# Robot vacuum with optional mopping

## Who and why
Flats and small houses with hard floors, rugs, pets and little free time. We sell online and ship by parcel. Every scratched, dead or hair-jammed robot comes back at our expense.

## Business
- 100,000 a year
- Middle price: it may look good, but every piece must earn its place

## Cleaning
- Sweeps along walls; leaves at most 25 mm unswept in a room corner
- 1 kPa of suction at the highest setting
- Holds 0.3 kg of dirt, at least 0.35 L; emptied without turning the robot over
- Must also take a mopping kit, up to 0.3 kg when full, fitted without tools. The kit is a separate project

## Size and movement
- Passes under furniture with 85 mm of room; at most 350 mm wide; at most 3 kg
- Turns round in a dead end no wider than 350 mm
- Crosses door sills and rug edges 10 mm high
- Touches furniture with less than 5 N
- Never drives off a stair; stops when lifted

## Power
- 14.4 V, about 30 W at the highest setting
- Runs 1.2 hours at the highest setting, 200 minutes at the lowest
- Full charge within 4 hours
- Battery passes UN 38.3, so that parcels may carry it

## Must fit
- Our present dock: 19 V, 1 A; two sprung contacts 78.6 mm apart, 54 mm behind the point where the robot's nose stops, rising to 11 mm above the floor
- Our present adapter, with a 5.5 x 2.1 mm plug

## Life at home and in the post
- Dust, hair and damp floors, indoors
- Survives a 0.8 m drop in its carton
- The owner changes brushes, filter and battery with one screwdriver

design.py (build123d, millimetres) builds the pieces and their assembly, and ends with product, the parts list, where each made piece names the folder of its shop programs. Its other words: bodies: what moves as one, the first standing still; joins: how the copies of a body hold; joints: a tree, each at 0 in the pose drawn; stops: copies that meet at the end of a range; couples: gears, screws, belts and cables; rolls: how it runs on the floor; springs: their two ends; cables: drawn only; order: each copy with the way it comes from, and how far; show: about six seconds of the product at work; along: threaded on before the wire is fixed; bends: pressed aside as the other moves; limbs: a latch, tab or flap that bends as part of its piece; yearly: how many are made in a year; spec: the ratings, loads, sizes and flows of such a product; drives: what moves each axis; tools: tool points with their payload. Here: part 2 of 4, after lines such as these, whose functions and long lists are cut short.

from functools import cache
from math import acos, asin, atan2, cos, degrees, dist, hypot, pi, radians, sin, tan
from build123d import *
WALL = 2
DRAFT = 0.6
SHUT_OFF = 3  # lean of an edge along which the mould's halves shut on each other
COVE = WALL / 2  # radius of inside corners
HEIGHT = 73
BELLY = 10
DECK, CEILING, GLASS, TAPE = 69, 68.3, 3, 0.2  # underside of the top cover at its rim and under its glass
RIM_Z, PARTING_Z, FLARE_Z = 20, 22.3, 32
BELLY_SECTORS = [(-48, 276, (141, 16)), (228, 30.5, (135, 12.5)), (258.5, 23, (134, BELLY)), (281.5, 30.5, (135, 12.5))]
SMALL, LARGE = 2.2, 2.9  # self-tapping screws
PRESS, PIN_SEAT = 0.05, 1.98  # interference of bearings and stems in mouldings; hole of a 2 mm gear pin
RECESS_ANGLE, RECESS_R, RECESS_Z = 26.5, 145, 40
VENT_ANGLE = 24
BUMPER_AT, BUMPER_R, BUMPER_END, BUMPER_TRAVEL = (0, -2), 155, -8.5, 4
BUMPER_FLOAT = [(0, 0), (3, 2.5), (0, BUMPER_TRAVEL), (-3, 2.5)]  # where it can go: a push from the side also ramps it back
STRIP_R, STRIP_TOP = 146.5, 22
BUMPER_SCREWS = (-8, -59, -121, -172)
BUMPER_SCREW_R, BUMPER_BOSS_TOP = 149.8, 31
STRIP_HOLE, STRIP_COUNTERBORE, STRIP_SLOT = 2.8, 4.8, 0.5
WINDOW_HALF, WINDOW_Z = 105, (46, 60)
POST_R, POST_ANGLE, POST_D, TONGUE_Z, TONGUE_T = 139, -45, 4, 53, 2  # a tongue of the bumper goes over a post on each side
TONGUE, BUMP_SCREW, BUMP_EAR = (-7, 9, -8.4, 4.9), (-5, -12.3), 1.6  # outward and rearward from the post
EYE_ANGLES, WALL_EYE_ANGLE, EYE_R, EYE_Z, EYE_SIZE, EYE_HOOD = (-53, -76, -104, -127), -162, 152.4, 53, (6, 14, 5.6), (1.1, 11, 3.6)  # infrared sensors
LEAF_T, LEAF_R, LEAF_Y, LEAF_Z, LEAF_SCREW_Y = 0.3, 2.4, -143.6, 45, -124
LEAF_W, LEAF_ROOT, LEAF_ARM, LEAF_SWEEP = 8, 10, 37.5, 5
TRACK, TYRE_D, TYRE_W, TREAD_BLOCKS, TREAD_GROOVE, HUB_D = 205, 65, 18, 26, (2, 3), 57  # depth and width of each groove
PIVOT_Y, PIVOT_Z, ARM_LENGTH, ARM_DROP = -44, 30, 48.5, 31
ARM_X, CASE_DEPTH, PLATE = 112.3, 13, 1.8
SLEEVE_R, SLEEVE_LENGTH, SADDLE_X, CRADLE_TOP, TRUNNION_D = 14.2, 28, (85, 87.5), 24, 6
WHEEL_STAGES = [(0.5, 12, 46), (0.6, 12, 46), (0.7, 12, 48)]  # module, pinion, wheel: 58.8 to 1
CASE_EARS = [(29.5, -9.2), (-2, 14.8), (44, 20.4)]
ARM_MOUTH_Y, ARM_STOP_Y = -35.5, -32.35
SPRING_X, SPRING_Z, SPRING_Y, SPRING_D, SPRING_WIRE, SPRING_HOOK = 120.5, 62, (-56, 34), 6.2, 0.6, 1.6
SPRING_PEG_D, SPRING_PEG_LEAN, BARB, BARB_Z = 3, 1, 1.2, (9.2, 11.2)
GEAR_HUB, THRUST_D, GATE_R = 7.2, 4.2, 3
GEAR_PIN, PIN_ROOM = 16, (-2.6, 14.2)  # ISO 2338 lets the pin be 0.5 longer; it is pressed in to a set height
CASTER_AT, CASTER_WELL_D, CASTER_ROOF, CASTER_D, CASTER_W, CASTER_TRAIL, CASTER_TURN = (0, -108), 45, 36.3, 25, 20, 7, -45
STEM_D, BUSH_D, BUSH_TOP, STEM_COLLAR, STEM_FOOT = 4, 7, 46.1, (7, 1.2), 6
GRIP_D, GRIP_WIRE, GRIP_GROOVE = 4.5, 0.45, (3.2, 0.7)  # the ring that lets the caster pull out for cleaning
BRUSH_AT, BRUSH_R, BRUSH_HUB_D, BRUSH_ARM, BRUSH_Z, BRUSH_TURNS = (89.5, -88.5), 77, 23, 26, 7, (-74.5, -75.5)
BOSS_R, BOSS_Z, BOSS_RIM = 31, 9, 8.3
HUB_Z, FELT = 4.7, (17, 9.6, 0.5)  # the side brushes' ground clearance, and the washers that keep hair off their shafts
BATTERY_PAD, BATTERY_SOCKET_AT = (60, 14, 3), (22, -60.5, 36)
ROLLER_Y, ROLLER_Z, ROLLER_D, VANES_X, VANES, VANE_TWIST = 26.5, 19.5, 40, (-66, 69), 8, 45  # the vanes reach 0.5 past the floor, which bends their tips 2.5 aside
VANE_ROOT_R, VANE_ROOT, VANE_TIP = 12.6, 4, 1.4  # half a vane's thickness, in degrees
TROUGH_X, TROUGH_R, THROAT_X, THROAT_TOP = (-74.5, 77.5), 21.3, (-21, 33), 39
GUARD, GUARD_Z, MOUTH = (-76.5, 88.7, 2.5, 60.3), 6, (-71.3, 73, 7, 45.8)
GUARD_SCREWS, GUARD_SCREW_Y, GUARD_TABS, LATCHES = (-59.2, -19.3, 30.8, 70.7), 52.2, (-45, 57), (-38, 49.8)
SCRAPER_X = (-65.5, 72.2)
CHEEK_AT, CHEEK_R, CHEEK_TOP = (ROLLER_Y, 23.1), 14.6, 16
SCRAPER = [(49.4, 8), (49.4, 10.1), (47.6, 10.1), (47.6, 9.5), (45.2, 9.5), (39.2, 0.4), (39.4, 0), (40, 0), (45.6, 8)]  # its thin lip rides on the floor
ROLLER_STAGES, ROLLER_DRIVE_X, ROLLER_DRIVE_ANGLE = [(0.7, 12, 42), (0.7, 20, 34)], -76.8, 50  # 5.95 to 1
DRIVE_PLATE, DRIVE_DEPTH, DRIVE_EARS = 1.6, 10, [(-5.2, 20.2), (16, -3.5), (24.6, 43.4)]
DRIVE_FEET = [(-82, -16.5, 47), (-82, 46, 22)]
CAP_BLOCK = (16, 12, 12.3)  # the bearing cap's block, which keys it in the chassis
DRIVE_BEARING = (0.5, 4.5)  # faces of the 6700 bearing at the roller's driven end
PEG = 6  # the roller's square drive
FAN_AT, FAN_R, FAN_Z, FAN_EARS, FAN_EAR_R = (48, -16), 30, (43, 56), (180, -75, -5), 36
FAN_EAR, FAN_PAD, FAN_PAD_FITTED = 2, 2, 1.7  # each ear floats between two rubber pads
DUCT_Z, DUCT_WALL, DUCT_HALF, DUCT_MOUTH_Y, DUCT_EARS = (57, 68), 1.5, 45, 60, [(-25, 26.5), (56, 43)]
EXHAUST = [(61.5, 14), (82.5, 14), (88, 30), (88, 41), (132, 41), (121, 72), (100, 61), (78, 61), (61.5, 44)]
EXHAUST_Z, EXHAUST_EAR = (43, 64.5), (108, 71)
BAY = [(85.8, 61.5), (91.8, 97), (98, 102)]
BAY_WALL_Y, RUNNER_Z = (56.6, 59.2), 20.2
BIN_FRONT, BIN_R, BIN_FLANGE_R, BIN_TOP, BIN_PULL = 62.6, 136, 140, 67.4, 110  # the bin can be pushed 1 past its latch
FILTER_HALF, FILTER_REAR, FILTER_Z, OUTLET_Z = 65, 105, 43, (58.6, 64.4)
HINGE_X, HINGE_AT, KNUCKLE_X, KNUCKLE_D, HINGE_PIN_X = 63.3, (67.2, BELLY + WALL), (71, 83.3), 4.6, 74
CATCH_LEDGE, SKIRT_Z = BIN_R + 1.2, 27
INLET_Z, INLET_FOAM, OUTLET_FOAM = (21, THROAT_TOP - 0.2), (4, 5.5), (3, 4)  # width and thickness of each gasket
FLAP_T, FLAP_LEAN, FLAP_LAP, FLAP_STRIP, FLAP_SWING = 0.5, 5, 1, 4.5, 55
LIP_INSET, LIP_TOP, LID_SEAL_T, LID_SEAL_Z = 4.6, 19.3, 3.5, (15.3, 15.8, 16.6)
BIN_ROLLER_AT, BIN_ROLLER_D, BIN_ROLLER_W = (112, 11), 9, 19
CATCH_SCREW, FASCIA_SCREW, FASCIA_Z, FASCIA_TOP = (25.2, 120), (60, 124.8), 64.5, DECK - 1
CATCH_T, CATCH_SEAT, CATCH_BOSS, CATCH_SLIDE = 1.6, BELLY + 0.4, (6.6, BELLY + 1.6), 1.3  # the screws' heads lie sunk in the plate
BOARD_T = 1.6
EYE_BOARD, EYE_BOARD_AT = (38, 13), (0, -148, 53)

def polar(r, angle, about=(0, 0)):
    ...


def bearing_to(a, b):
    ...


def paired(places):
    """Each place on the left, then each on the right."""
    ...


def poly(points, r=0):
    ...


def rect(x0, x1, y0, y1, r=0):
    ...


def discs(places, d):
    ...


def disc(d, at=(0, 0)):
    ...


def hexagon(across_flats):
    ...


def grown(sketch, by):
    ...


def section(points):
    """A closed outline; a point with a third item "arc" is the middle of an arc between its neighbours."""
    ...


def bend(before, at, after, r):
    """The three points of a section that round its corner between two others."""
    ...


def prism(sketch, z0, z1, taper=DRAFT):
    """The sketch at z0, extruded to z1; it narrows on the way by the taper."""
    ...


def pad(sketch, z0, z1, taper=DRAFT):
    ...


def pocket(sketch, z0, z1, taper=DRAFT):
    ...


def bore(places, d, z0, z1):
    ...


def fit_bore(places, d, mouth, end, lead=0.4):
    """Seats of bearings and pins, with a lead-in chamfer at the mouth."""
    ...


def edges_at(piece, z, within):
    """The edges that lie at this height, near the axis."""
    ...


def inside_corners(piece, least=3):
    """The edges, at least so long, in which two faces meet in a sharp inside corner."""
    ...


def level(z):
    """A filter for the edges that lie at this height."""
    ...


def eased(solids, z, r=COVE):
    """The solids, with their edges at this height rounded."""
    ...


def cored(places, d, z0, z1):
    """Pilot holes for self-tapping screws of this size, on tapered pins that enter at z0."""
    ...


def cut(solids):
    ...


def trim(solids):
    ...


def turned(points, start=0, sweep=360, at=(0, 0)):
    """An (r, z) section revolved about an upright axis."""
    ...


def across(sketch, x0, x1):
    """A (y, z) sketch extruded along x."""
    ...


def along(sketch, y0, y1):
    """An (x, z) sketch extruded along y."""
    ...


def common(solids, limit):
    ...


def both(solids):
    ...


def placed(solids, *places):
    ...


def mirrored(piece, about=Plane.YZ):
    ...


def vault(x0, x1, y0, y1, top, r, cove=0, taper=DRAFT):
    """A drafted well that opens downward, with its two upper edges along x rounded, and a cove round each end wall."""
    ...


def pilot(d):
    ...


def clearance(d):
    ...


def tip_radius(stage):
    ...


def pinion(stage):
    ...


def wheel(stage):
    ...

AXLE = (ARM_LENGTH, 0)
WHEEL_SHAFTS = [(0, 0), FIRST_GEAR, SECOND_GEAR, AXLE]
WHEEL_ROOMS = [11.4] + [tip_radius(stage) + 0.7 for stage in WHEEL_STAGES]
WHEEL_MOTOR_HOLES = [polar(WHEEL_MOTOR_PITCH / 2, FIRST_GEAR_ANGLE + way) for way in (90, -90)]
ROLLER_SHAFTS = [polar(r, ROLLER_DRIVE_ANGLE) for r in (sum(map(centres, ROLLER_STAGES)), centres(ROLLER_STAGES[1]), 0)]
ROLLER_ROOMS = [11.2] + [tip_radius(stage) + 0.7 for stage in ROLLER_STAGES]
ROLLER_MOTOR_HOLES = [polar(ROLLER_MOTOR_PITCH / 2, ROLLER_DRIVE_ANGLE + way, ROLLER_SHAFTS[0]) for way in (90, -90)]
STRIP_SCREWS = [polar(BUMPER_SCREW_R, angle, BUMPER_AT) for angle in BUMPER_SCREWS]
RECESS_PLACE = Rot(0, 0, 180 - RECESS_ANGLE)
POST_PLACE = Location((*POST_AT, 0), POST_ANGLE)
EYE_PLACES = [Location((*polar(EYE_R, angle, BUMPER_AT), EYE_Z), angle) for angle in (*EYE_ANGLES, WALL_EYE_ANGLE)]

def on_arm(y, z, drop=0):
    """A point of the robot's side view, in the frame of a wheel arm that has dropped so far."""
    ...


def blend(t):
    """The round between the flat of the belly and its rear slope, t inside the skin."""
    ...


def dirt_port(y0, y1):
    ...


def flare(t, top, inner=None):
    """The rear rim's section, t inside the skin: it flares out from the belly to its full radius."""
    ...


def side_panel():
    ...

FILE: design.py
def vent_slots(out):
    rows = [(26.6, 29)] + [(z, z + 2.6) for z in range(42, 63, 5)]
    return placed([s for z0, z1 in rows for y0, y1 in ((-21, -1.2), (1.2, 21)) for s in across(rect(y0, y1, z0, z1, 1), 144, out)], Rot(0, 0, VENT_ANGLE))


def make_vent_panel():
    with BuildPart() as p:
        add(side_panel())
        cut(vent_slots(160))
    return p.part


def recess(t):
    with BuildPart() as p:
        pad(rect(RECESS_R - t, 165, -17.5 - t, 17.5 + t), RIM_Z - 2, RECESS_Z + 13 + t)
        fillet([e for e in p.edges() if e.center().Z > RIM_Z and e.center().X < 160], 0.8 + t)
    return placed(p.solids(), RECESS_PLACE)


def recess_holes(out):
    """Cut-outs of a 19 x 12.7 rocker and an M8 jack."""
    return placed(across(rect(-14.9, -2.1, RECESS_Z - 9.55, RECESS_Z + 9.55), RECESS_R - 2.5, out) + across(disc(8.2, (9, RECESS_Z)), RECESS_R - 2.5, out), RECESS_PLACE)


def make_switch_panel():
    with BuildPart() as p:
        add(mirrored(side_panel()))
        add(common(recess(WALL), placed(turned(flare(1, DECK, 130), -20, 40), RECESS_PLACE)))
        cut(recess(0))
        cut(recess_holes(RECESS_R + 2))
    return p.part


# ---- Bumper
@cache
def bumper_skin(t):
    r, top = BUMPER_R - t, HEIGHT - 1 - t
    return turned([(0, STRIP_TOP - t), (r, STRIP_TOP - t), (r - 0.6, 67.5), (*polar(4.5 - t, 45, (BUMPER_R - 5.1, 67.5)), "arc"), (BUMPER_R - 5.1, top), (0, top)], 90, at=BUMPER_AT)


def bumper_plan(z0, z1):
    half = [(140, BUMPER_END + 1), (151, BUMPER_END + 1), (160, BUMPER_END - 6), (160, -170)]
    return prism(poly(half + [(-x, y) for x, y in half[::-1]]), z0, z1)


def window_band(r0, r1, by=0):
    z0, z1 = WINDOW_Z
    return common(turned([(r0, z0 + by), (r1, z0 + by), (r1, z1 - by), (r0, z1 - by)], 200, 140, BUMPER_AT), prism(rect(by - WINDOW_HALF, WINDOW_HALF - by, -200, 0), 0, HEIGHT, 0))


def in_bumper_wall(holes):
    return common(holes, turned([(EYE_R - 0.2, 0), (170, 0), (170, HEIGHT), (EYE_R - 0.2, HEIGHT)], 180, 180, BUMPER_AT))


def hood_hole(angle, axis):
    """Round a sensor's hood, as seen along the y axis (0) or the x axis (1)."""
    (deep, wide, high), skew = EYE_HOOD, radians(angle + 90 * axis)
    middle, half = polar(EYE_R + deep / 2, angle, BUMPER_AT)[axis], (wide * abs(sin(skew)) + deep * abs(cos(skew))) / 2 + 0.15
    return rect(middle - half, middle + half, EYE_Z - high / 2 - 0.1, EYE_Z + high / 2 + 0.1)


def eye_openings():
    """Through the wall behind the window, for the two receivers and the four obstacle sensors."""
    receivers = both(along(rect(1.4, 10, WINDOW_Z[0] + 2, WINDOW_Z[1] - 2, 1), -160, -100))
    return in_bumper_wall(receivers + [s for angle in EYE_ANGLES for s in along(hood_hole(angle, 0), -160, -100)])


def wall_eye_opening():
    return in_bumper_wall(across(hood_hole(WALL_EYE_ANGLE, 1), -160, -100))


def tongue_back(z):
    """How far out from the post a tongue's ribs begin, at this height."""
    return TONGUE[1] + 0.15 - (HEIGHT + 1 - z) * tan(radians(SHUT_OFF))


def over_tongue(z):
    """The room above the left tongue, inside the bumper's lip, in the post's frame."""
    return prism(rect(-20, tongue_back(z), -12, 9), z, HEIGHT + 1, -SHUT_OFF)


def tongue():
    """It rests in a notch of the rim. Its closed window stops the bumper all round, and its tip breaks the beam of the optical switch."""
    (x0, x1, y0, y1), low = TONGUE, TONGUE_Z - TONGUE_T / 2
    ribs = [rect(0, 16, y0, y0 + 0.9), rect(0, 16, y1 - 0.9, y1)]
    with BuildSketch() as window:
        add(poly(BUMPER_FLOAT).moved(Rot(0, 0, 180 - POST_ANGLE)))
        offset(amount=POST_D / 2 + 0.02)
    with BuildPart() as p:
        for rib in ribs:
            pad(rib, low, HEIGHT - 1, -0.55)
        cut(over_tongue(low))
        gusset = along(poly([(3, low), (3, low + TONGUE_T), (tongue_back(low + 9) - 0.02, low + 9), (x1 + 0.5, low + 9), (x1 + 0.5, low)]), y0 - 1, y1 + 1)
        add(common([s for rib in ribs for s in prism(rib, low, low + 9, 0.55)], gusset))
        add(common(prism(rect(x0, x1, y0, y1), low, low + TONGUE_T, 0), over_tongue(low)))
        pocket(window.sketch, low, low + TONGUE_T + 1, 0)
    return placed(p.solids(), POST_PLACE)


def make_bumper():
    top, (_, y, z), half = HEIGHT - 2, EYE_BOARD_AT, EYE_BOARD[0] / 2
    rib = lambda x0, x1, y0, y1, foot: prism(rect(x0, x1, y0, y1), foot, top, -0.55)
    with BuildPart() as p:
        add(bumper_skin(0))
        cut(bumper_skin(WALL))
        trim(bumper_plan(STRIP_TOP - 1, HEIGHT))
        bore([BUMPER_AT], 2 * STRIP_R + 1, 60, HEIGHT)
        # only thin ribs meet the glossy skin: of the strip's bosses, the infrared board and its baffle, and each sensor
        eye = EYE_SIZE[1] / 2 + 0.07
        inside = [
            *prism(discs(STRIP_SCREWS, 4.8), BUMPER_BOSS_TOP, STRIP_TOP),
            *placed(prism(rect(BUMPER_SCREW_R, 156, -0.6, 0.6), BUMPER_BOSS_TOP, STRIP_TOP), *[Location((*BUMPER_AT, 0), angle) for angle in BUMPER_SCREWS]),
            *both(rib(half + 0.12, half + 0.9, -156, y - 0.1, z - 4.5) + rib(half - 4.4, half - 3.6, -156, y - 0.6, z - 4.5)),
            *rib(-0.4, 0.4, -157, y - BOARD_T - 0.4, z - 4.5),
            *placed(rib(-4.6, 2, eye, eye + 0.8, EYE_Z - 3) + rib(-4.6, 2, -eye - 0.8, -eye, EYE_Z - 3), *[place * Pos(0, 0, -EYE_Z) for place in EYE_PLACES]),
            *both(tongue()),
        ]
        add(common(inside, bumper_skin(0.9)))
        pocket(rect(-half + 1, half - 1, y - BOARD_T - 0.03, y + 1), z + EYE_BOARD[1] / 2, WINDOW_Z[0] - 1, -0.55)
        cut(window_band(BUMPER_R - 1.4, BUMPER_R + 1))
        cut(turned([(BUMPER_R - 1.4, WINDOW_Z[0] - 0.4), (BUMPER_R + 1, WINDOW_Z[0] - 0.5), (BUMPER_R + 1, WINDOW_Z[0] + 1), (BUMPER_R - 1.4, WINDOW_Z[0] + 1)], 268.7, 2.6, BUMPER_AT))  # clears the window's gate
        cut(eye_openings() + wall_eye_opening())
        cored(STRIP_SCREWS, SMALL, STRIP_TOP, BUMPER_BOSS_TOP - 1.4)
    return p.part


def make_bumper_window():
    with BuildPart() as p:
        add(window_band(BUMPER_R - 1.4, BUMPER_R - 0.2, 0.15))
    return p.part


def make_bumper_strip():
    low = STRIP_TOP - 3.8
    with BuildPart() as p:
        add(turned([(STRIP_R + 0.1, low), (STRIP_R + 3, low), (BUMPER_R - 0.8, STRIP_TOP - 1.6), (BUMPER_R, STRIP_TOP), (STRIP_R, STRIP_TOP)], 180, 180, BUMPER_AT))
        trim(bumper_plan(STRIP_TOP + 1, low - 1))
        # reliefs at the nose, the cliff sensors and the ends
        pocket(rect(-16.5, 16.5, -149.3, -140), low - 1, STRIP_TOP + 1, 1)
        pocket(discs(paired([(28.6, -145.2), (142.2, -21)]), 5.4), low - 1, STRIP_TOP + 1, 1)
        for angle in (-37, -143):
            pocket(disc(170, polar(64.6, angle)), low - 1, STRIP_TOP + 1, 1)
        for d, top in ((STRIP_HOLE, STRIP_TOP), (STRIP_COUNTERBORE, STRIP_TOP - 1.5)):
            with BuildSketch(mode=Mode.PRIVATE) as holes:
                with Locations(*STRIP_SCREWS[1:-1]):
                    Circle(d / 2)
                with Locations(STRIP_SCREWS[0], STRIP_SCREWS[-1]):
                    SlotCenterToCenter(STRIP_SLOT, d)
            pocket(holes.sketch, low - 1, top, 0)
    return p.part


def make_bumper_spring():
    """A tab on the nose, and a strip whose two arms sweep forward. The origin is under the screw hole."""
    t, r, y = LEAF_T, LEAF_R, LEAF_Y - LEAF_SCREW_Y
    with BuildPart() as p:
        knee = (y + r, -r)
        tab = [(4, 0), (4, t), (knee[0], t), (*polar(r + t, 135, knee), "arc"), (y - t, -r), (y - t, -r - 1), (y, -r - 1), (y, -r), (*polar(r, 135, knee), "arc"), (knee[0], 0)]
        add(across(section(tab), -LEAF_W / 2, LEAF_W / 2))
        root = (LEAF_ROOT, y - t - r)
        edge = lambda radius: [polar(radius, 90, root), (*polar(radius, 90 - LEAF_SWEEP / 2, root), "arc"), end := polar(radius, 90 - LEAF_SWEEP, root), polar(LEAF_ARM, -LEAF_SWEEP, end)]
        add(both(prism(section([(0, y), *edge(r + t), *edge(r)[::-1], (0, y - t)]), -r - 1, -r - 1 - LEAF_W, 0)))
        bore([(0, 0)], clearance(SMALL), -1, 1)
    return p.part


# ---- Wheel module. An arm's frame: x from the pivot to the axle, y up, z outboard from the case's inner face
def lobes(shafts, radii, by, ears=(), ear_r=3.3):
    with BuildSketch() as s:
        for at, r in zip(shafts, radii):
            with Locations(at):
                Circle(r + by)
        if ears:
            with Locations(*ears):
                Circle(ear_r)
    return s.sketch


def without(sketch, other):
    with BuildSketch() as s:
        add(sketch)
        add(other, mode=Mode.SUBTRACT)
    return s.sketch


def under_barb():
    """The room under the barb of the spring's peg. The mould forms it from the wheel's side, through a corner of the lug."""
    x, y = on_arm(SPRING_Y[0], SPRING_Z)
    return prism(poly([(x, y - 1.8), (x, y + 3), (x - 4, y + 3), (x - 4, y - 5.8)]), BARB_Z[0], -1, -SHUT_OFF)


@cache
def make_left_arm_case():
    peg = on_arm(SPRING_Y[0], SPRING_Z)
    lug = [on_arm(-56, 36), on_arm(-40, 46), on_arm(ARM_STOP_Y, 50, ARM_DROP), on_arm(ARM_STOP_Y, 61, ARM_DROP), polar(2.4, 50, peg), polar(2.4, 115, peg), polar(2.4, 180, peg)]
    with BuildPart() as p:
        pad(lobes(WHEEL_SHAFTS, WHEEL_ROOMS, 1.6, CASE_EARS), 0, CASE_DEPTH)
        # lug and peg of the suspension spring
        pad(poly(lug), 0, 3)
        cut(under_barb())
        lean = radians(SPRING_PEG_LEAN)
        extrude(disc(SPRING_PEG_D, peg).moved(Pos(0, 0, BARB_Z[0])), amount=BARB_Z[0] / cos(lean), dir=(sin(lean), 0, -cos(lean)))
        with BuildSketch() as head:
            with Locations((peg[0] - BARB / 2, peg[1])):
                SlotCenterToCenter(BARB, SPRING_PEG_D)
        pad(head.sketch, *BARB_Z)
        # motor sleeve, bearing seat and pin bosses on the wheel's side
        pad(disc(2 * SLEEVE_R + 0.2), 0, -SLEEVE_LENGTH)
        pad(disc(2 * SLEEVE_R + 0.2), 0, 1.2, 0)
        pad(disc(19.6, AXLE), 0, -5.5)
        pad(discs(WHEEL_SHAFTS[1:3], 5), 0, PIN_ROOM[0] - 0.8)
        pocket(disc(24.6), 0, -SLEEVE_LENGTH - 1, -DRAFT)
        fillet([e for e in inside_corners(p.part).filter_by(level(0)) if e.is_closed], 0.8)
        cut(eased(prism(without(lobes(WHEEL_SHAFTS, WHEEL_ROOMS, -0.15), discs(CASE_EARS, 5)), PLATE, CASE_DEPTH + 1, -DRAFT), PLATE, 0.8))
        bore(CASE_EARS, 7.5, CASE_DEPTH - 1.2, CASE_DEPTH + 1)
        cored(CASE_EARS, SMALL, CASE_DEPTH - 1.2, PLATE + 1)
        fit_bore([AXLE], 16 - PRESS, PLATE, -4.2, 0.6)  # 688 bearing
        bore([AXLE], 13, -6, 0)
        fit_bore(WHEEL_SHAFTS[1:3], PIN_SEAT, PLATE, PIN_ROOM[0], 0.3)
        bore([(0, 0)], 7.6, -1, PLATE)  # 370 motor face: the pinion passes, two M2.5 at 17
        bore(WHEEL_MOTOR_HOLES, 2.7, -1, PLATE)
    return p.part


@cache
def make_left_arm_lid():
    top = CASE_DEPTH + WALL
    with BuildPart() as p:
        pad(lobes(WHEEL_SHAFTS, WHEEL_ROOMS, 1.45, CASE_EARS, 3.25), CASE_DEPTH, top, 0)
        pad(discs(CASE_EARS, 6.4), CASE_DEPTH, CASE_DEPTH - 1.2, 0)
        pad(disc(12.4, AXLE), CASE_DEPTH, CASE_DEPTH - 4)
        pad(discs(WHEEL_SHAFTS[1:3], THRUST_D), CASE_DEPTH, CASE_DEPTH - 0.6, 0)  # the gears run against these
        pad(disc(TRUNNION_D), top, top + 5)
        bore([(0, 0)], 2.6, CASE_DEPTH, top + 3.4)
        fit_bore([AXLE], 9 - PRESS, CASE_DEPTH - 4, CASE_DEPTH)  # 684 bearing
        bore([AXLE], 7, CASE_DEPTH, CASE_DEPTH + 0.6)
        fit_bore(WHEEL_SHAFTS[1:3], 2.05, CASE_DEPTH - 0.6, PIN_ROOM[1], 0.5)
        bore(CASE_EARS, clearance(SMALL), CASE_DEPTH - 2, top)
        bore(CASE_EARS, 4.4, CASE_DEPTH + 0.1, top)
    return p.part


def make_right_arm_case():
    return mirrored(make_left_arm_case(), Plane.XY)


def make_right_arm_lid():
    return mirrored(make_left_arm_lid(), Plane.XY)


def webbed(stage, z0, z1, hub_d):
    """Cores a gear wheel from its face at z0, down to a web."""
    pocket(without(disc(2 * tip_radius(stage) - 7.5 * stage[0] - 1.2), disc(hub_d)), z0, z1, 0)


def make_first_gear():
    with BuildPart() as p:
        pad(wheel(WHEEL_STAGES[0]), 2.1, 6.1, 0)
        pad(pinion(WHEEL_STAGES[1]), 6.1, 12.1, 0)
        webbed(WHEEL_STAGES[0], 2.1, 4.1, 6)
        fit_bore([(0, 0)], 2.2, 2.1, 13, 0.3)
    return p.part


def make_second_gear():
    with BuildPart() as p:
        pad(pinion(WHEEL_STAGES[2]), 2.1, 7.5, 0)
        pad(wheel(WHEEL_STAGES[1]), 7.5, 11.5, 0)
        webbed(WHEEL_STAGES[1], 11.5, 9.5, GEAR_HUB)
        pad(disc(GEAR_HUB), 11.5, 12.1, 0)
        fit_bore([(0, 0)], 2.2, 2.1, 13, 0.3)
    return p.part


def make_axle_gear():
    """The last wheel, with the axle: a hexagon for the hub and journals for a 688 and a 684 bearing."""
    with BuildPart() as p:
        pad(wheel(WHEEL_STAGES[2]), 2.3, 7, 0)
        webbed(WHEEL_STAGES[2], 2.3, 4.7, 9)
        add(turned([(0, -4.2), (3.7, -4.2), (4 + PRESS / 2, -3.9), (4 + PRESS / 2, 0.8), (5, 0.8), (5.1, 7), (2.7, 7), (2.7, 9), (2 + PRESS / 2, 9), (2 + PRESS / 2, 12.5), (1.7, 12.8), (0, 12.8)]))
        pad(hexagon(6.5), -4.2, -11.8)
        chamfer(edges_at(p, -11.8, 5), 0.5)
        cored([(0, 0)], LARGE, -11.8, 5.2)
    return p.part


def make_wheel_hub():
    r, inner = HUB_D / 2, TRACK / 2 - ARM_X - TYRE_W / 2 + 0.5
    outer = inner + TYRE_W - 1
    with BuildPart() as p:
        add(turned([(0, -14), (3.6, -14), (4, inner), (r - 0.6, inner), (r - 0.1, inner + 0.6), (r + 0.1, outer), (r - 1.7, outer), (r - 1.9, inner + 2), (5.9, inner + 2), (5.2, -4.2), (0, -4.2)]))
        with BuildSketch(Plane.XY.offset(inner + 2)) as spokes:
            with PolarLocations(16.2, 6):
                Rectangle(22, 1.3)
        fillet(inside_corners(p.part).filter_by(level(inner + 2)), COVE)
        extrude(spokes.sketch, amount=6, taper=DRAFT)
        fillet([e for e in inside_corners(p.part, 0.5) if e.center().Z < inner + 7.9 and hypot(*tuple(e @ 0)[:2]) > 5], 0.6)
        pocket(hexagon(6.55), -4.2, -12)
        chamfer(edges_at(p, -4.2, 4.5), 0.4)
        bore([(0, 0)], clearance(LARGE), -15, -11)
    return p.part


def make_tyre():
    """Moulded onto the hub's rim."""
    r, half, rim = TYRE_D / 2, TYRE_W / 2, HUB_D / 2
    with BuildPart() as p:
        add(turned([(rim + 0.1, half - 0.5), (rim - 0.1, 1.1 - half), (rim - 0.6, 0.5 - half), (rim - 0.6, -half), (r - 0.8, -half), (r, 0.8 - half), (r, -1), (r - 0.6, -1), (r - 0.6, 1), (r, 1), (r, half - 0.8), (r - 0.8, half), (rim + 0.1, half)]))
        depth, width = TREAD_GROOVE
        with BuildSketch(Plane.XY.offset(-TYRE_W)) as grooves:  # they cross the whole tread, so that a sill's edge sinks into one
            with PolarLocations(r, TREAD_BLOCKS):
                Rectangle(2 * depth, width)
        extrude(grooves.sketch, amount=2 * TYRE_W, mode=Mode.SUBTRACT)
    return p.part


def coil(d, wire, length):
    with BuildPart() as p:
        with BuildSketch():
            Circle(d / 2)
            Circle(d / 2 - wire, mode=Mode.SUBTRACT)
        extrude(amount=length)
    return p.part


WHEEL_SPRING_LENGTH = SPRING_Y[1] - SPRING_Y[0] - 2 * SPRING_HOOK


def make_wheel_spring():
    return coil(SPRING_D, SPRING_WIRE, WHEEL_SPRING_LENGTH)


# ---- Caster. It trails toward +y
FORK_TOP = CASTER_ROOF - 1.1 - STEM_COLLAR[1]
GROOVE_Z = BUSH_TOP - 0.3 - FORK_TOP


def caster_bowl(t):
    """Outside, its nose slopes at 30 degrees to above a sill's height, and slides up the edge."""
    nose = [(18.2 - 0.7 * t, 9.6 + 0.7 * t, "arc"), (21.4 - t, 19)] if t else [(12.4, 5.6, "arc"), (14.7, 6.65), (21.4, 10.6)]
    return turned([(0, 5 + t), (10, 5 + t), *nose, (21.6 - t, 28.5 + t), (0, 28.5 + t)], 90)


def caster_pocket(t):
    half = CASTER_W / 2 + 0.4 + t
    return vault(-half, half, CASTER_TRAIL - CASTER_D / 2 - 1 - t, 40, CASTER_D + 1.2 + t, 7 + t)


def axle_notch(y, z, d, x0, x1):
    """A seat that an axle snaps into from below."""
    lip = d / 2 - 0.15
    return across(section([(y - lip - 0.4, z - 9), (y + lip + 0.4, z - 9), (y + lip, z - 0.27 * d), (y, z + d / 2, "arc"), (y - lip, z - 0.27 * d)]), x0, x1)


def make_caster_fork():
    with BuildPart() as room:
        add(caster_bowl(WALL))
        trim(prism(rect(-25, 25, -25, CASTER_TRAIL + 4), 32, 0))
        cut(caster_pocket(WALL))
        pocket(rect(-16, 16, CASTER_TRAIL - 2.6, CASTER_TRAIL + 6), CASTER_D / 2 + 2.6, 0, -DRAFT)
    with BuildPart() as p:
        add(caster_bowl(0))
        cut(list(room.solids()))
        fillet([e for e in inside_corners(p.part) if e.center().Z < 9.5 and e.center().Y < 0], 0.8)  # the pocket's foot
        pad(disc(STEM_D + 5), FORK_TOP, 24, -DRAFT)
        fillet([e for e in inside_corners(p.part) if hypot(*tuple(e @ 0.5)[:2]) < STEM_D + 1], 0.8)  # the stem's boss
        cut(caster_pocket(0))
        fillet([e for e in inside_corners(p.part) if abs(abs((e @ 0.5).X) - CASTER_W / 2) < 0.5 and (e @ 0.5).Z < CASTER_D + 1.3], COVE)  # the wheel's pocket
        cut(turned([(16.5, 10.8), *bend((16.5, 10.8), (19.3, 11.8), (19.3, 18), COVE), (19.3, 18), (16.5, 18)], 180, 180))  # cores the nose
        cut(axle_notch(CASTER_TRAIL, CASTER_D / 2, 2, -14.4, 14.4))
        fit_bore([(0, 0)], STEM_D - PRESS, FORK_TOP, FORK_TOP - STEM_FOOT - 0.4)
    return p.part


def make_caster_wheel():
    r, half = CASTER_D / 2, CASTER_W / 2
    end = lambda way: [(1.15, way * (half + 0.1)), (2.8, way * (half + 0.1)), (2.95, way), (r - 4.2, way), (r - 4.1, way * half), (r - 3, way * half)]
    with BuildPart() as p:
        add(turned([(1.05, 0)] + end(-1) + [(r, 0, "arc")] + end(1)[::-1]))
    return p.part


def make_caster_bush():
    r, length = STEM_D / 2 + 0.1, BUSH_TOP - CASTER_ROOF
    with BuildPart() as p:
        add(turned([(r + 0.4, -1), (5.5, -1), (5.5, 0), (BUSH_D / 2 + 0.04, 0), (BUSH_D / 2 + 0.04, length - 0.4), (BUSH_D / 2 - 0.3, length), (r + 0.3, length), (r, length - 0.3), (r, -0.3)]))
    return p.part


STEM_TIP = GROOVE_Z + GRIP_GROOVE[1] + 1.8
STEM = [
    (0, -STEM_FOOT), (STEM_D / 2 - 0.3, -STEM_FOOT), (STEM_D / 2, 0.5 - STEM_FOOT), (STEM_D / 2, 0), (STEM_COLLAR[0] / 2, 0),
    (STEM_COLLAR[0] / 2, STEM_COLLAR[1]), (STEM_D / 2, STEM_COLLAR[1]), (STEM_D / 2, STEM_TIP - 1), (STEM_D / 2 - 0.5, STEM_TIP), (0, STEM_TIP),
]


def make_caster_stem():
    """Its collar stops the press into the fork, and carries the robot's nose on the flange of the bush."""
    with BuildPart() as p:
        add(turned(STEM))
        pocket(without(disc(STEM_D + 1), disc(GRIP_GROOVE[0])), GROOVE_Z, GROOVE_Z + GRIP_GROOVE[1], 0)
    return p.part


def make_grip_ring():
    """An open ring of spring wire. It lies in the chamfer of the bush, and shrinks into its groove when the caster is pulled."""
    with BuildPart() as p:
        with BuildSketch(Plane.XZ) as wire:
            with Locations(((GRIP_D - GRIP_WIRE) / 2, 0)):
                Circle(GRIP_WIRE / 2)
        revolve(wire.sketch, Axis.Z, 290)
    return p.part


# ---- Side brush
TUFT_PLACES = [Location((0, 0, BRUSH_Z), 120 * k) for k in range(3)]


@cache
def make_tuft():
    root, reach = BRUSH_ARM + 6, BRUSH_R - BRUSH_ARM - 6
    with BuildPart() as p:
        pad(rect(BRUSH_ARM - 9, root, -1.9, 1.9), -0.6, 0.6, 0)
        for k in range(6):
            strand = prism(rect(-2, reach, -0.42, 0.42), -0.35, 0.35, 0)
            add(placed(strand, Pos(root, 0.57 * (k - 2.5), 0) * Rot(0, 0, 2.2 * (k - 2.5)) * Rot(0, degrees(asin((BRUSH_Z - 0.37) / reach)), 0)))
    return p.part


CORE_WALL = [(4.7, HUB_Z), (4.67, HUB_Z + 2.6)]
BRUSH_SEAT, SQUARE_Z = HUB_Z + 2.2, (HUB_Z + 3.6, HUB_Z + 7.8)  # of the screw, and of the gearmotor's square


@cache
def make_brush_core():
    """The hard middle of a side brush, which takes the drive and the screw."""
    foot, top = SQUARE_Z
    with BuildPart() as p:
        add(turned([(0, HUB_Z), *CORE_WALL, (4.6, top), (0, top)]))
        pocket(rect(-2.3, 2.3, -2.3, 2.3), foot, top + 1, -DRAFT)  # 4.5 square of the gearmotor
        chamfer(edges_at(p, top, 4), 0.4)
        bore([(0, 0)], 2.7, HUB_Z, top)
        bore([(0, 0)], 5.4, HUB_Z, BRUSH_SEAT)
    return p.part


def make_brush_hub():
    r = BRUSH_HUB_D / 2
    with BuildPart() as p:
        add(turned([CORE_WALL[0], (8.4, HUB_Z + 0.7, "arc"), (r - 0.2, BRUSH_Z), (r - 0.1, BRUSH_Z + 1.5), (r - 1.8, BRUSH_Z + 1.5), (r - 2, BRUSH_Z + 0.7), CORE_WALL[1]]))
        trim(prism(discs([polar(3.2, 60 + 120 * k) for k in range(3)], 2 * r - 6.2), HUB_Z, BOSS_Z, 0))  # a lobe between each two arms
        arms = placed(prism(rect(r - 2, BRUSH_ARM, -2.9, 2.9), -1.5, 1.5, 0), *TUFT_PLACES)
        add(arms)
        cut(placed(list(make_tuft().solids()), *TUFT_PLACES))
    return p.part


def ring(outer, inner, thickness):
    with BuildPart() as p:
        with BuildSketch():
            Circle(outer / 2)
            Circle(inner / 2, mode=Mode.SUBTRACT)
        extrude(amount=thickness)
    return p.part


def make_felt_washer():
    return ring(*FELT)


# ---- Roller head. The roller's pieces have the robot's x as their z
CORE_END = VANES_X[1] + 1


@cache
def make_roller_core():
    start = ROLLER_DRIVE_X + 3.6
    with BuildPart() as p:
        add(turned([(0, start), (9.3, start), (9.8, start + 0.5), (11.4, CORE_END - 2), (9.7, CORE_END - 2), (8.1, start + 2), (0, start + 2)]))
        pad(rect(-PEG / 2, PEG / 2, -PEG / 2, PEG / 2, 0.8), start, start - 8.3)
        chamfer(edges_at(p, start - 8.3, PEG), 0.6)
        bore([(0, 0)], 2.6, start - 6.5, start + 3)
    return p.part


def roller_spindle():
    """The room that the core takes inside the vanes."""
    start = ROLLER_DRIVE_X + 3.6
    return turned([(0, start + 0.5), (9.8, start + 0.5), (11.4, CORE_END - 2), (0, CORE_END - 2)])


def chevron(sketch, beyond=0):
    """The sketch, twisted from the roller's middle toward each end."""
    x0, x1 = VANES_X[0], VANES_X[1] - 1
    middle, length = (x0 + x1) / 2, (x1 - x0) / 2
    face = sketch.face().moved(Location((0, 0, middle), -VANE_TWIST / 2))
    half = Solid.extrude_linear_with_rotation(face, (0, 0, middle), (0, 0, length + beyond), VANE_TWIST * (1 + beyond / length))
    return [half, half.mirror(Plane.XY.offset(middle))]


def make_roller_vanes():
    r, root, pitch = ROLLER_D / 2, VANE_ROOT_R, 360 / VANES
    vane = lambda at: (polar(root, at - VANE_ROOT), polar(r, at - VANE_TIP), polar(r, at + VANE_TIP), polar(root, at + VANE_ROOT), (*polar(root, at + pitch / 2), "arc"))
    with BuildPart() as p:
        add(chevron(section([point for k in range(VANES) for point in vane(k * pitch)])))
        cut(roller_spindle())
    return p.part

def make_roller_plug():
    z = CORE_END - 2
    with BuildPart() as p:
        add(turned([(0, z - 8.4), (3.2, z - 8.4), (3.3, z), (8, z), (8.1, z - 4), (9.55, z - 4), (9.68, z), (13, z), (13, z + 1.8), (0, z + 1.8)]))
        fit_bore([(0, 0)], 3 - PRESS, z + 1.8, z - 7)
    return p.part


def make_bearing_cap():
    """A hair shield and a block that holds a 683 bearing."""
    z, (wide, high, long) = CORE_END + 0.6, CAP_BLOCK
    with BuildPart() as p:
        pad(disc(26), z, z + 1.4, 0)
        pad(rect(-wide / 2, wide / 2, -high / 2, high / 2, 0.4), z + 1.4, z + long)
        cut(both(prism(rect(4.4, wide / 2 - 1.4, 1.6 - high / 2, high / 2 - 1.6), z + long, z + 3.6)))
        fit_bore([(0, 0)], 7 - PRESS, z, z + 3.4)
        pocket(disc(5.6), z + 3.4, z + long - 1.7)
    return p.part


@cache
def make_drive_case():
    """Gear case of the roller: x forward, y up, z outboard from its inner face."""
    with BuildPart() as p:
        pad(lobes(ROLLER_SHAFTS, ROLLER_ROOMS, 1.6, DRIVE_EARS, 2.7), 0, DRIVE_DEPTH)
        for (x, y, z), root in zip(DRIVE_FEET, (34, -12)):
            u, v, w = ROLLER_Y - y, z - ROLLER_Z, ROLLER_DRIVE_X - x
            pad(rect(root, u + (3.2 if root > 0 else -3.2), v, v + WALL), 0, w + 2.8, 0.55)
            cut(along(section([(u - 1.25, w + 4), (u - 1.25, w), (u, w - 1.25, "arc"), (u + 1.25, w), (u + 1.25, w + 4)]), v - 1, v + 3))
        cut(eased(prism(without(lobes(ROLLER_SHAFTS, ROLLER_ROOMS, -0.1), discs(DRIVE_EARS, 4.6)), DRIVE_PLATE, DRIVE_DEPTH + 1, -DRAFT), DRIVE_PLATE, 0.8))
        cored(DRIVE_EARS, SMALL, DRIVE_DEPTH, DRIVE_PLATE + 1)
        bore(ROLLER_SHAFTS[:1], 10.4, -1, 2)  # 385 motor face: the pinion passes, two M2.5 at 16
        bore(ROLLER_MOTOR_HOLES, 2.7, -1, 2)
        fit_bore(ROLLER_SHAFTS[1:2], PIN_SEAT, DRIVE_PLATE, -1, 0.3)
        pad(disc(17.6), DRIVE_PLATE, DRIVE_BEARING[1])
        fit_bore([(0, 0)], 15 - PRESS, *DRIVE_BEARING[::-1])  # 6700 bearing, whose seals keep the dirt out
        bore([(0, 0)], 13.4, -1, 2)
    return p.part


def make_drive_lid():
    with BuildPart() as p:
        pad(lobes(ROLLER_SHAFTS, ROLLER_ROOMS, 1.5, DRIVE_EARS, 2.6), DRIVE_DEPTH, DRIVE_DEPTH + 1.5, 0)
        pad(disc(4.6, ROLLER_SHAFTS[1]), DRIVE_DEPTH + 1.5, DRIVE_DEPTH + 3, 0)
        pocket(without(disc(GEAR_HUB + 1, ROLLER_SHAFTS[1]), disc(THRUST_D, ROLLER_SHAFTS[1])), DRIVE_DEPTH, DRIVE_DEPTH + 0.5, 0)  # clears the cluster's gate
        bore(DRIVE_EARS, clearance(SMALL), DRIVE_DEPTH, DRIVE_DEPTH + 2)
        fit_bore(ROLLER_SHAFTS[1:2], 2.05, DRIVE_DEPTH, DRIVE_DEPTH + 2.05)
        fit_bore(ROLLER_SHAFTS[2:], 4.2, DRIVE_DEPTH, DRIVE_DEPTH + 2, 0.3)
    return p.part


def make_roller_cluster():
    with BuildPart() as p:
        pad(pinion(ROLLER_STAGES[1]), 1.9, 6.3, 0)
        pad(wheel(ROLLER_STAGES[0]), 6.3, 9.7, 0)
        webbed(ROLLER_STAGES[0], 9.7, 8.1, GEAR_HUB)
        pocket(without(disc(9.4), disc(5.6)), 1.9, 6.3, 0)
        fit_bore([(0, 0)], 2.2, 1.9, 10, 0.3)
    return p.part


def make_roller_gear():
    """Its teeth stand round the 6700 bearing, which so takes their load; the greased stub in the lid only steadies it."""
    r, shoulder = 5 + PRESS / 2, DRIVE_BEARING[1]
    with BuildPart() as p:
        pad(wheel(ROLLER_STAGES[1]), 1.9, 6, 0)
        bore([(0, 0)], 18.4, 1.9, shoulder + 0.3)
        add(turned([(0, 0), (r - 0.3, 0), (r, 0.3), (r, shoulder), (5.7, shoulder), (6.9, shoulder + 0.3), (6.9, 6), (3.2, 6), (3.2, 9.7), (2, 9.7), (2, 11.2), (1.7, 11.5), (0, 11.5)]))
        fillet(inside_corners(p.part, 50) + inside_corners(p.part).filter_by(level(6)), 0.6)  # the web, at the rim and the stub
        pocket(rect(-PEG / 2 - 0.05, PEG / 2 + 0.05, -PEG / 2 - 0.05, PEG / 2 + 0.05, 0.8), 0, 4.85, 0)
        chamfer(edges_at(p, 0, 4.4), 0.4)
        bore([(0, 0)], 2.4, 4, 9)
    return p.part


LATCH = [(53.6, 7), (55.2, 7), (55.4, 19), (56.3, 19.9, "arc"), (57.2, 19), (57.4, 5), (58.7, 5), (58.9, 12.15), (60.1, 12.15), (60.1, 12.7), (58.8, 16), (58.6, 19), (56.3, 21.3, "arc"), (54, 19)]


def latch_ends(x, by=0):
    """A latch narrows upward, for the mould's halves shut across its open ends."""
    return prism(rect(x - 10.45 - by, x + 10.45 + by, 50, 63), 4, 23, SHUT_OFF)


def make_guard():
    x0, x1, y0, y1 = GUARD
    with BuildPart() as p:
        pad(rect(*GUARD, 2), BELLY, GUARD_Z, 5)
        pad(rect(x1 - 1, x1, ROLLER_Y - 4, ROLLER_Y + 4), BELLY, BELLY - 1.4, 0)  # flat land for the gate
        pocket(rect(-66, 77, MOUTH[3] - 1, y1 - 1.8), GUARD_Z + WALL, BELLY + 1, 0)
        pocket(rect(MOUTH[1] + 2.2, x1 - 2, y0 + 2, y1 - 12, 1), GUARD_Z + WALL, BELLY + 1, 0)
        pocket(rect(*MOUTH), GUARD_Z - 1, BELLY + 1, 1)
        cut(across(disc(21, (ROLLER_Y, ROLLER_Z)), x0 - 1, MOUTH[0] + 1))
        # cheeks that close the roller's ends
        with BuildPart(mode=Mode.PRIVATE) as cheeks:
            for x0, x1 in ((MOUTH[0] - 1.6, MOUTH[0] + 0.2), (MOUTH[1] - 0.6, MOUTH[1] + 1.6)):
                pad(rect(x0, x1, ROLLER_Y - 15.3, ROLLER_Y + 15.3), GUARD_Z + WALL, CHEEK_TOP)
            add(common(across(disc(2 * CHEEK_R + 4, CHEEK_AT), MOUTH[0] - 1, 0), prism(rect(MOUTH[0] - 0.5, VANES_X[0] - 0.8, 0, 50), CHEEK_TOP, GUARD_Z)))
            cut(across(disc(2 * CHEEK_R, CHEEK_AT), -80, 80))
        add(cheeks.solids())
        # post under the bearing cap and its end stop
        pad(rect(77, 79.5, ROLLER_Y - 7, ROLLER_Y + 7), GUARD_Z + 1, ROLLER_Z - CAP_BLOCK[1] / 2)
        pad(rect(CORE_END + CAP_BLOCK[2] + 0.95, CORE_END + CAP_BLOCK[2] + 3, ROLLER_Y - 5, ROLLER_Y + 5), GUARD_Z + 1, ROLLER_Z)
        for x in GUARD_TABS:
            add(across(poly([(y0, 9), (y0 + 1.8, 9), (y0 + 1.7, 14), (y0 - 2.2, 14), (y0 - 3, 13.3), (y0 - 3, 12.15), (y0, 12.15)]), x - 5, x + 5))
        for x in LATCHES:
            pocket(rect(x - 14.7, x + 14.7, 55.2, y1 + 1), GUARD_Z - 1, BELLY + 1, 1)
            add(common(across(section(LATCH), x - 11, x + 11), latch_ends(x)))
        screws = [(x, GUARD_SCREW_Y) for x in GUARD_SCREWS]
        bore(screws, clearance(SMALL), GUARD_Z, BELLY)
        bore(screws, 4.6, GUARD_Z, GUARD_Z + 1)
    return p.part


def make_scraper():
    with BuildPart() as p:
        add(across(poly(SCRAPER), *SCRAPER_X))
    return p.part


def ramp_ends(by=0):
    return prism(rect(THROAT_X[0] + 0.1 - by, THROAT_X[1] - 0.1 + by, 40, 62), GUARD_Z, 22, SHUT_OFF)


def make_clamp_strip():
    """It clamps the scraper to the guard, and its ramp leads the dirt up to the bin."""
    screws, under = [(x, GUARD_SCREW_Y) for x in GUARD_SCREWS], GUARD_Z + WALL
    with BuildPart() as p:
        add(across(poly([(46, 9.3), (47.5, 9.3), (47.5, 10.1), (49.6, 10.1), (49.6, under), (52.9, under), (52.9, 11), (46, 11)]), -64.5, 74))
        pad(discs(screws, 4.8), under, 14.8)
        ramp = poly([(46.6, 10.5), (52.9, 10.5), (52.9, 11), (54.7, 14.6), (55.8, 20), (55.8, INLET_Z[0]), (54.4, INLET_Z[0]), (46.6, 11)])
        add(common(across(ramp, -30, 40), ramp_ends()))
        cored(screws, SMALL, under, 14.05)
    return p.part


# ---- Air ducts
def duct_plan(by, mouth):
    r = 22 + by
    with BuildSketch() as s:
        with BuildLine():
            first, last = polar(r, 18, FAN_AT), polar(r, 224, FAN_AT)
            ThreePointArc(last, polar(r, -60, FAN_AT), first)
            Polyline(first, (DUCT_HALF + by, 53), (DUCT_HALF + by, mouth), (-DUCT_HALF - by, mouth), (-DUCT_HALF - by, 53 - by / 2), last)
        make_face()
    return s.sketch


def make_duct_base():
    z = DUCT_Z[0]
    with BuildPart() as p:
        pad(duct_plan(0, DUCT_MOUTH_Y), z, z + DUCT_WALL, 0)
        pad(discs(DUCT_EARS, 7), z, z + DUCT_WALL, 0)
        for (x, y), way in zip(DUCT_EARS, (1, -1)):
            pad(rect(x, x + 10 * way, y - 3, y + 3), z, z + DUCT_WALL, 0)
        pad(rect(-DUCT_HALF, DUCT_HALF, DUCT_MOUTH_Y - DUCT_WALL, DUCT_MOUTH_Y), z, z - 1.5, 0)
        pad(without(duct_plan(-DUCT_WALL - 0.15, 70), duct_plan(-2.9, 72)), z + DUCT_WALL, z + 2.7, 0)  # locates the cover
        pocket(rect(-50, 50, DUCT_MOUTH_Y - 3, 80), z + DUCT_WALL, z + 4, 0)
        bore([FAN_AT], 31, z - 1, z + 2)
        bore(DUCT_EARS, clearance(SMALL), z, z + 2)
    return p.part


def make_duct_cover():
    z0, z1 = DUCT_Z[0] + DUCT_WALL, DUCT_Z[1]
    with BuildPart() as p:
        pad(duct_plan(0, DUCT_MOUTH_Y), z0, z1)
        fillet([e for e in p.edges().group_by(Axis.Z)[-1] if e.center().Y < DUCT_MOUTH_Y - 1], 2)
        cut(eased(prism(duct_plan(-DUCT_WALL, DUCT_MOUTH_Y - DUCT_WALL), z0, z1 - DUCT_WALL), z1 - DUCT_WALL, DUCT_WALL / 2))
        pocket(rect(3 - DUCT_HALF, DUCT_HALF - 3, DUCT_MOUTH_Y - 2, DUCT_MOUTH_Y + 1), z0, OUTLET_Z[1])
    return p.part


def exhaust_mouths():
    """Its inlet and its outlet, whose edges lean."""
    (x0, y0), (x1, _), (z0, z1) = *EXHAUST[:2], EXHAUST_Z
    plans = rect(x0 + 1.6, x1 - 1.4, y0 - 1.5, y0 + 4), poly([(127, 42.6), (135, 42.6), (123, 71.2), (116, 67.5)])
    return [s for plan in plans for s in prism(plan, z1, z0 + DUCT_WALL, SHUT_OFF)]


def make_exhaust_duct():
    z0, z1 = EXHAUST_Z
    with BuildPart() as p:
        add(eased(prism(poly(EXHAUST), z1, z0), z0, 0.8))
        pad(disc(7, EXHAUST_EAR), z1 - DUCT_WALL, z1, 0)
        pad(rect(EXHAUST_EAR[0] - 3, EXHAUST_EAR[0] + 3, 62, EXHAUST_EAR[1]), z1 - DUCT_WALL, z1, 0)
        cut(eased(prism(grown(poly(EXHAUST), -DUCT_WALL), z1, z0 + DUCT_WALL), z0 + DUCT_WALL, DUCT_WALL / 2))
        cut(exhaust_mouths())
        bore([EXHAUST_EAR], clearance(SMALL), z1 - 2, z1)
    return p.part


def make_exhaust_lid():
    z = EXHAUST_Z[1]
    (x0, y0), (x1, _) = EXHAUST[:2]
    with BuildPart() as p:
        pad(poly(EXHAUST), z, z + DUCT_WALL, 0)
        add(common(prism(rect(x0, x1, y0, y0 + DUCT_WALL), z, FAN_Z[1] + 0.2), prism(rect(x0 + 1.8, x1 - 1.6, y0 - 2, y0 + 4), z, FAN_Z[1], SHUT_OFF)))
        pad(without(grown(poly(EXHAUST), -DUCT_WALL - 0.15), grown(poly(EXHAUST), -2.9)), z, z - 1.2, 0)
    return p.part


def gasket(half_width, half_height, width, thickness):
    """Soft polyurethane foam, 5 kPa at a squeeze of 25%: the two gaskets load the bin's latch with 7 N. They are drawn free, into the faces that squeeze them by 25 to 36%."""
    with BuildPart() as p:
        with BuildSketch():
            RectangleRounded(2 * (half_width + width), 2 * (half_height + width), 2)
            RectangleRounded(2 * half_width, 2 * half_height, 1, mode=Mode.SUBTRACT)
        extrude(amount=thickness)
    return p.part


def make_inlet_gasket():
    return gasket((THROAT_X[1] - THROAT_X[0]) / 2 - 0.5, (INLET_Z[1] - INLET_Z[0]) / 2, *INLET_FOAM)


def make_outlet_gasket():
    return gasket(DUCT_HALF - 4, (OUTLET_Z[1] - OUTLET_Z[0]) / 2, *OUTLET_FOAM)


def make_fan_gasket():
    return ring(42, 31, 1.5)


def make_fan_pad():
    return ring(11.2, 5.2, FAN_PAD)


def make_battery_pad():
    length, width, thickness = BATTERY_PAD
    with BuildPart() as p:
        pad(rect(-length / 2, length / 2, -width / 2, width / 2, 2), 0, thickness, 0)
    return p.part


# ---- Dust bin
def bin_plan(by, r, front=None):
    (x0, y0), (x1, y1) = BAY[:2]
    with BuildSketch() as s:
        side = [(x0 - 0.3 + by, front or BIN_FRONT - by), (x1 - 0.3 + by + (x1 - x0), 2 * y1 - y0), (x1, 150)]
        Polygon(*side, *[(-x, y) for x, y in side[::-1]], align=None)
        Circle(r, mode=Mode.INTERSECT)
    return s.sketch


def belly_cone(t):
    r, z = BELLY_SECTORS[0][2]
    return turned([(0, BELLY + t), *blend(t), (r + 5, z + 2 + 1.08 * t), (r + 5, 80), (0, 80)], -90)


FLAP_HALF, FLAP_DROP = (THROAT_X[1] - THROAT_X[0]) / 2 - 0.7, (INLET_Z[1] - INLET_Z[0]) / cos(radians(FLAP_LEAN))
FLAP_PLACE = Pos(sum(THROAT_X) / 2, BIN_FRONT + WALL + 0.03, INLET_Z[0]) * Rot(90 + FLAP_LEAN, 0, 0) * Pos(0, FLAP_DROP, -FLAP_T)


def bin_ports(out):
    """The dirt port, the sloping seat of its flap, and the outlet."""
    flap_seat = placed(prism(rect(-FLAP_HALF - 0.2, FLAP_HALF + 0.2, -2, 10), 0, 1.6, -10), FLAP_PLACE)
    return dirt_port(out, BIN_FRONT + 2.9) + flap_seat + along(rect(4 - DUCT_HALF, DUCT_HALF - 4, *OUTLET_Z, 1), out, BIN_FRONT + 2.9)


def make_inlet_flap():
    """Its top strip is glued above the dirt port, and its hem lies behind the sill. 50 Pa of suction lifts it; dirt presses it shut."""
    with BuildPart() as p:
        pad(rect(-FLAP_HALF, FLAP_HALF, -FLAP_DROP - FLAP_LAP, FLAP_STRIP, 1), 0, FLAP_T, 0)
    return p.part


def pin_hole(d, x0, x1):
    return across(disc(d, HINGE_AT), x0, x1)


def bin_room(t):
    return prism(bin_plan(t - WALL + 0.1, BIN_R - WALL + 0.1 + t), BELLY - 1, BIN_TOP - WALL + t)


def make_bin_shell():
    with BuildPart() as p:
        pad(bin_plan(0, BIN_R), RUNNER_Z, BIN_TOP)
        pad(bin_plan(0, BIN_R), RUNNER_Z, BELLY)
        # the roof's front edge and the flange's tips lead it into the bay
        cut(across(poly([(BIN_FRONT, BIN_TOP - 0.9), (BIN_FRONT + 3, BIN_TOP + 0.1), (BIN_FRONT, BIN_TOP + 0.1)]), -100, 100))
        ski = across(poly([(BIN_FRONT, RUNNER_Z + 1.5), (BIN_FRONT + 5, RUNNER_Z), (150, RUNNER_Z), (150, 30), (BIN_FRONT, 30)]), -110, 110)
        add(common(prism(bin_plan(2.8, BIN_FLANGE_R, BIN_FRONT + 1), RUNNER_Z, RUNNER_Z + WALL, 0), ski))
        fillet(inside_corners(p.part, 100), 0.4)  # root of the flange, clear of the trim's ledges
        pocket(rect(-25.5, 25.5, CATCH_LEDGE, 150), RUNNER_Z - 1, RUNNER_Z + 3, 0)
        pad(discs(paired([FASCIA_SCREW]), 5), FASCIA_Z, RUNNER_Z + WALL, -0.55)
        add(both(placed(prism(rect(-4.2, 0, -2.1, 2.1), FASCIA_Z, RUNNER_Z + WALL, -0.55), Location(FASCIA_SCREW, bearing_to((0, 0), FASCIA_SCREW)))))
        add(both(common(across(poly([(100, 14.2), (108.2, 14.2), (113, RUNNER_Z), (100, RUNNER_Z)]), 80, 84), prism(rect(81.4, 82.6, 99, 114), RUNNER_Z, BELLY))))  # ribs under the flange
        trim(belly_cone(0))
        cut(bin_room(0))
        # a chamfer inside the rim leads the lid's seal in, and lugs stand round the hinge pins
        pocket(bin_plan(-1.3, BIN_R - 1.3), BELLY, BELLY + 1.3, 30)
        cut(common(turned([(0, BELLY + 2.5), (BIN_R - 0.9, BELLY + 2.5), (BIN_R - 2.2, BELLY + 4.8), (0, BELLY + 4.8)], -90), prism(bin_plan(-2.2, 150), BELLY, RIM_Z, 0)))
        with BuildPart(mode=Mode.PRIVATE) as lugs:
            pad(bin_plan(0, BIN_R), RUNNER_Z, BELLY - 1)
            trim(both(pin_hole(5.8, KNUCKLE_X[1], 90)))
            cut(bin_room(0))
        add(lugs.solids())
        # the filter box hangs from the roof
        box = poly([(-FILTER_HALF - 1.5, BIN_FRONT + 1.2), (-FILTER_HALF, BIN_FRONT + 1.2), (-FILTER_HALF, FILTER_REAR), (FILTER_HALF, FILTER_REAR), (FILTER_HALF, BIN_FRONT + 1.2), (FILTER_HALF + 1.5, BIN_FRONT + 1.2), (FILTER_HALF + 1.5, FILTER_REAR + 1.5), (-FILTER_HALF - 1.5, FILTER_REAR + 1.5)])
        pad(box, FILTER_Z, BIN_TOP - 1, -DRAFT)
        fillet([e for e in inside_corners(p.part) if e.bounding_box().max.Z > FASCIA_Z + 0.5], 0.9)  # the roof and the upright corners
        cut(common(bin_room(0), prism(rect(-100, 100, BIN_FRONT, HINGE_AT[0]), BELLY, BELLY + 6, 0)))  # room for the lid's knuckles
        add(both(prism(rect(FILTER_HALF - 7, FILTER_HALF + 1, 84, 85.4), FILTER_Z + 15, BIN_TOP - 1, -DRAFT)))  # stops of the filter frame
        cut(both(pin_hole(2.2, KNUCKLE_X[1], 90)))
        cut(bin_ports(BIN_FRONT - 1))
        cored(paired([FASCIA_SCREW]), SMALL, FASCIA_Z, FASCIA_Z - 16)
    return p.part


def roller_pocket(t):
    y, z = BIN_ROLLER_AT
    half, r = BIN_ROLLER_W / 2 + 0.4 + t, BIN_ROLLER_D / 2 + 0.6 + t
    return vault(-half - 1.5 * t, half + 1.5 * t, y - r, y + r, z + r, r - 0.3)


def hinge_bar(end):
    return pin_hole(3, -KNUCKLE_X[0] - 1, KNUCKLE_X[0] + 1) + both(pin_hole(KNUCKLE_D, KNUCKLE_X[0], end))


def catch_slots(by):
    """Round the catch's bosses, which slide forward as its hook goes over the shell's flange."""
    (x, y), r = CATCH_SCREW, CATCH_BOSS[0] / 2 + 0.1 + by
    with BuildSketch() as s:
        with Locations(*paired([(x, y + CATCH_SLIDE / 2)])):
            SlotCenterToCenter(CATCH_SLIDE, 2 * r, rotation=90)
    return s.sketch


def lid_lip(by=0):
    return bin_plan(by - LIP_INSET, BIN_R + by - LIP_INSET)


def make_bin_lid():
    """The bin's floor, which swings down to empty it."""
    y, roller_y = HINGE_AT[0], BIN_ROLLER_AT[0]
    with BuildPart() as p:
        pad(bin_plan(-WALL - 0.3, BIN_R - WALL - 0.3, y), BELLY, RIM_Z)
        trim(belly_cone(0))
        with BuildPart(mode=Mode.PRIVATE) as hollow:
            add(belly_cone(WALL))
            cut(roller_pocket(1.6))
            pocket(catch_slots(1.3), CATCH_BOSS[1] + 1.5, BELLY, -DRAFT)
            pocket(discs(paired([CATCH_SCREW]), 5), 18.2, BELLY, -DRAFT)
        cut(list(hollow.solids()))
        add(common(prism(without(lid_lip(), lid_lip(-1.1)), LIP_TOP, BELLY + 1, -DRAFT), belly_cone(1)))  # lip that backs the seal
        add(hinge_bar(KNUCKLE_X[1]))
        cut(both(pin_hole(2.05, HINGE_PIN_X - 0.1, 90)))  # the pins slide in, and are glued: polycarbonate crazes under a press fit
        cut(both(prism(rect(HINGE_X - 7, HINGE_X + 7, y + 1, y + 4.2), BELLY - 1, BELLY + 0.4, 0)))
        pocket(rect(-80, 80, 72, 73), BELLY - 1, BELLY + 0.4, 0)
        pocket(rect(-0.6, 0.6, y + 0.6, 72), BELLY - 1, BELLY + 0.4, 0)
        pad(rect(-12.7, 12.7, roller_y - 6.4, roller_y + 5.4, 1), BELLY, BELLY - 0.6, 0)  # frame round the roller
        cut(roller_pocket(0))
        cut(axle_notch(*BIN_ROLLER_AT, 2, -12.4, 12.4))
        bore(paired([(40, 99.7)]), 4, BELLY - 1, BELLY + 0.4)
        pocket(catch_slots(0), BELLY, CATCH_BOSS[1], 0)
        bore(paired([CATCH_SCREW]), pilot(SMALL), BELLY, 17.2)
    return p.part


def make_lid_seal():
    """A bead of the gaskets' soft foam, glued round the lid's lip. Its sloping top leads it into the shell, which squeezes it by 25%."""
    foot, low, high = LID_SEAL_Z
    with BuildSketch() as bead:
        add(lid_lip(LID_SEAL_T))
        fillet(bead.vertices(), 2)
    with BuildPart() as p:
        pad(bead.sketch, low, high, 0)
        pad(bead.sketch, high, LIP_TOP, 30)
        pad(bead.sketch, low, foot, 30)
        pocket(lid_lip(), LIP_TOP, foot, -DRAFT)
    return p.part


def make_bin_catch():
    """A plate on the lid whose hook snaps 1.05 over the shell's flange. Its 55 degree ramp lets go when the plate's lip is pulled with about 15 N."""
    y, top = CATCH_LEDGE + 0.15, RUNNER_Z + WALL
    with BuildPart() as p:
        pad(poly([(-24, 113.3), (24, 113.3), (34.5, 126.5), (25, 133), (25, y + 1.9), (-25, y + 1.9), (-25, 133), (-34.5, 126.5)]), BELLY - 2, RIM_Z)
        trim(belly_cone(-CATCH_T))
        cut(belly_cone(0))
        pocket(rect(-13, 13, 110, 117.6), 5, 12, 0)
        pocket(rect(-6.2, 6.2, y - 1.7, y + 0.1), 5, RIM_Z, 0)
        hook = poly([(y, 13.8), (y + 1.35, 14.4), (y + 1.2, top + 3.1), (y + 0.4, top + 3.1), (y - 1.2, top + 1.1), (y - 1.2, top + 0.7), (y + 0.1, top - 0.2)])
        add(common(across(hook, -7, 7), prism(rect(-6.25, 6.25, 130, 145), 12, 30, SHUT_OFF)))
        pad(discs(paired([CATCH_SCREW]), CATCH_BOSS[0]), BELLY - 1, CATCH_BOSS[1], 0)
        bore(paired([CATCH_SCREW]), clearance(SMALL), 5, 12)
        bore(paired([CATCH_SCREW]), 4.6, 5, CATCH_SEAT)
    return p.part


def make_bin_roller():
    r, half = BIN_ROLLER_D / 2, BIN_ROLLER_W / 2
    with BuildPart() as p:
        add(turned([(1.05, 0), (1.15, -half), (r - 0.6, -half), (r - 0.12, 0.5 - half), (r, 0), (r - 0.12, half - 0.5), (r - 0.6, half), (1.15, half)]))
    return p.part


def in_filter_box(by, r=1):
    return rect(by - FILTER_HALF, FILTER_HALF - by, BIN_FRONT + 2.25 + by, FILTER_REAR - by, r)


SEAL_GAP, SEAL_WIDTH, FILTER_INSET = 2.8, 4, 4.5
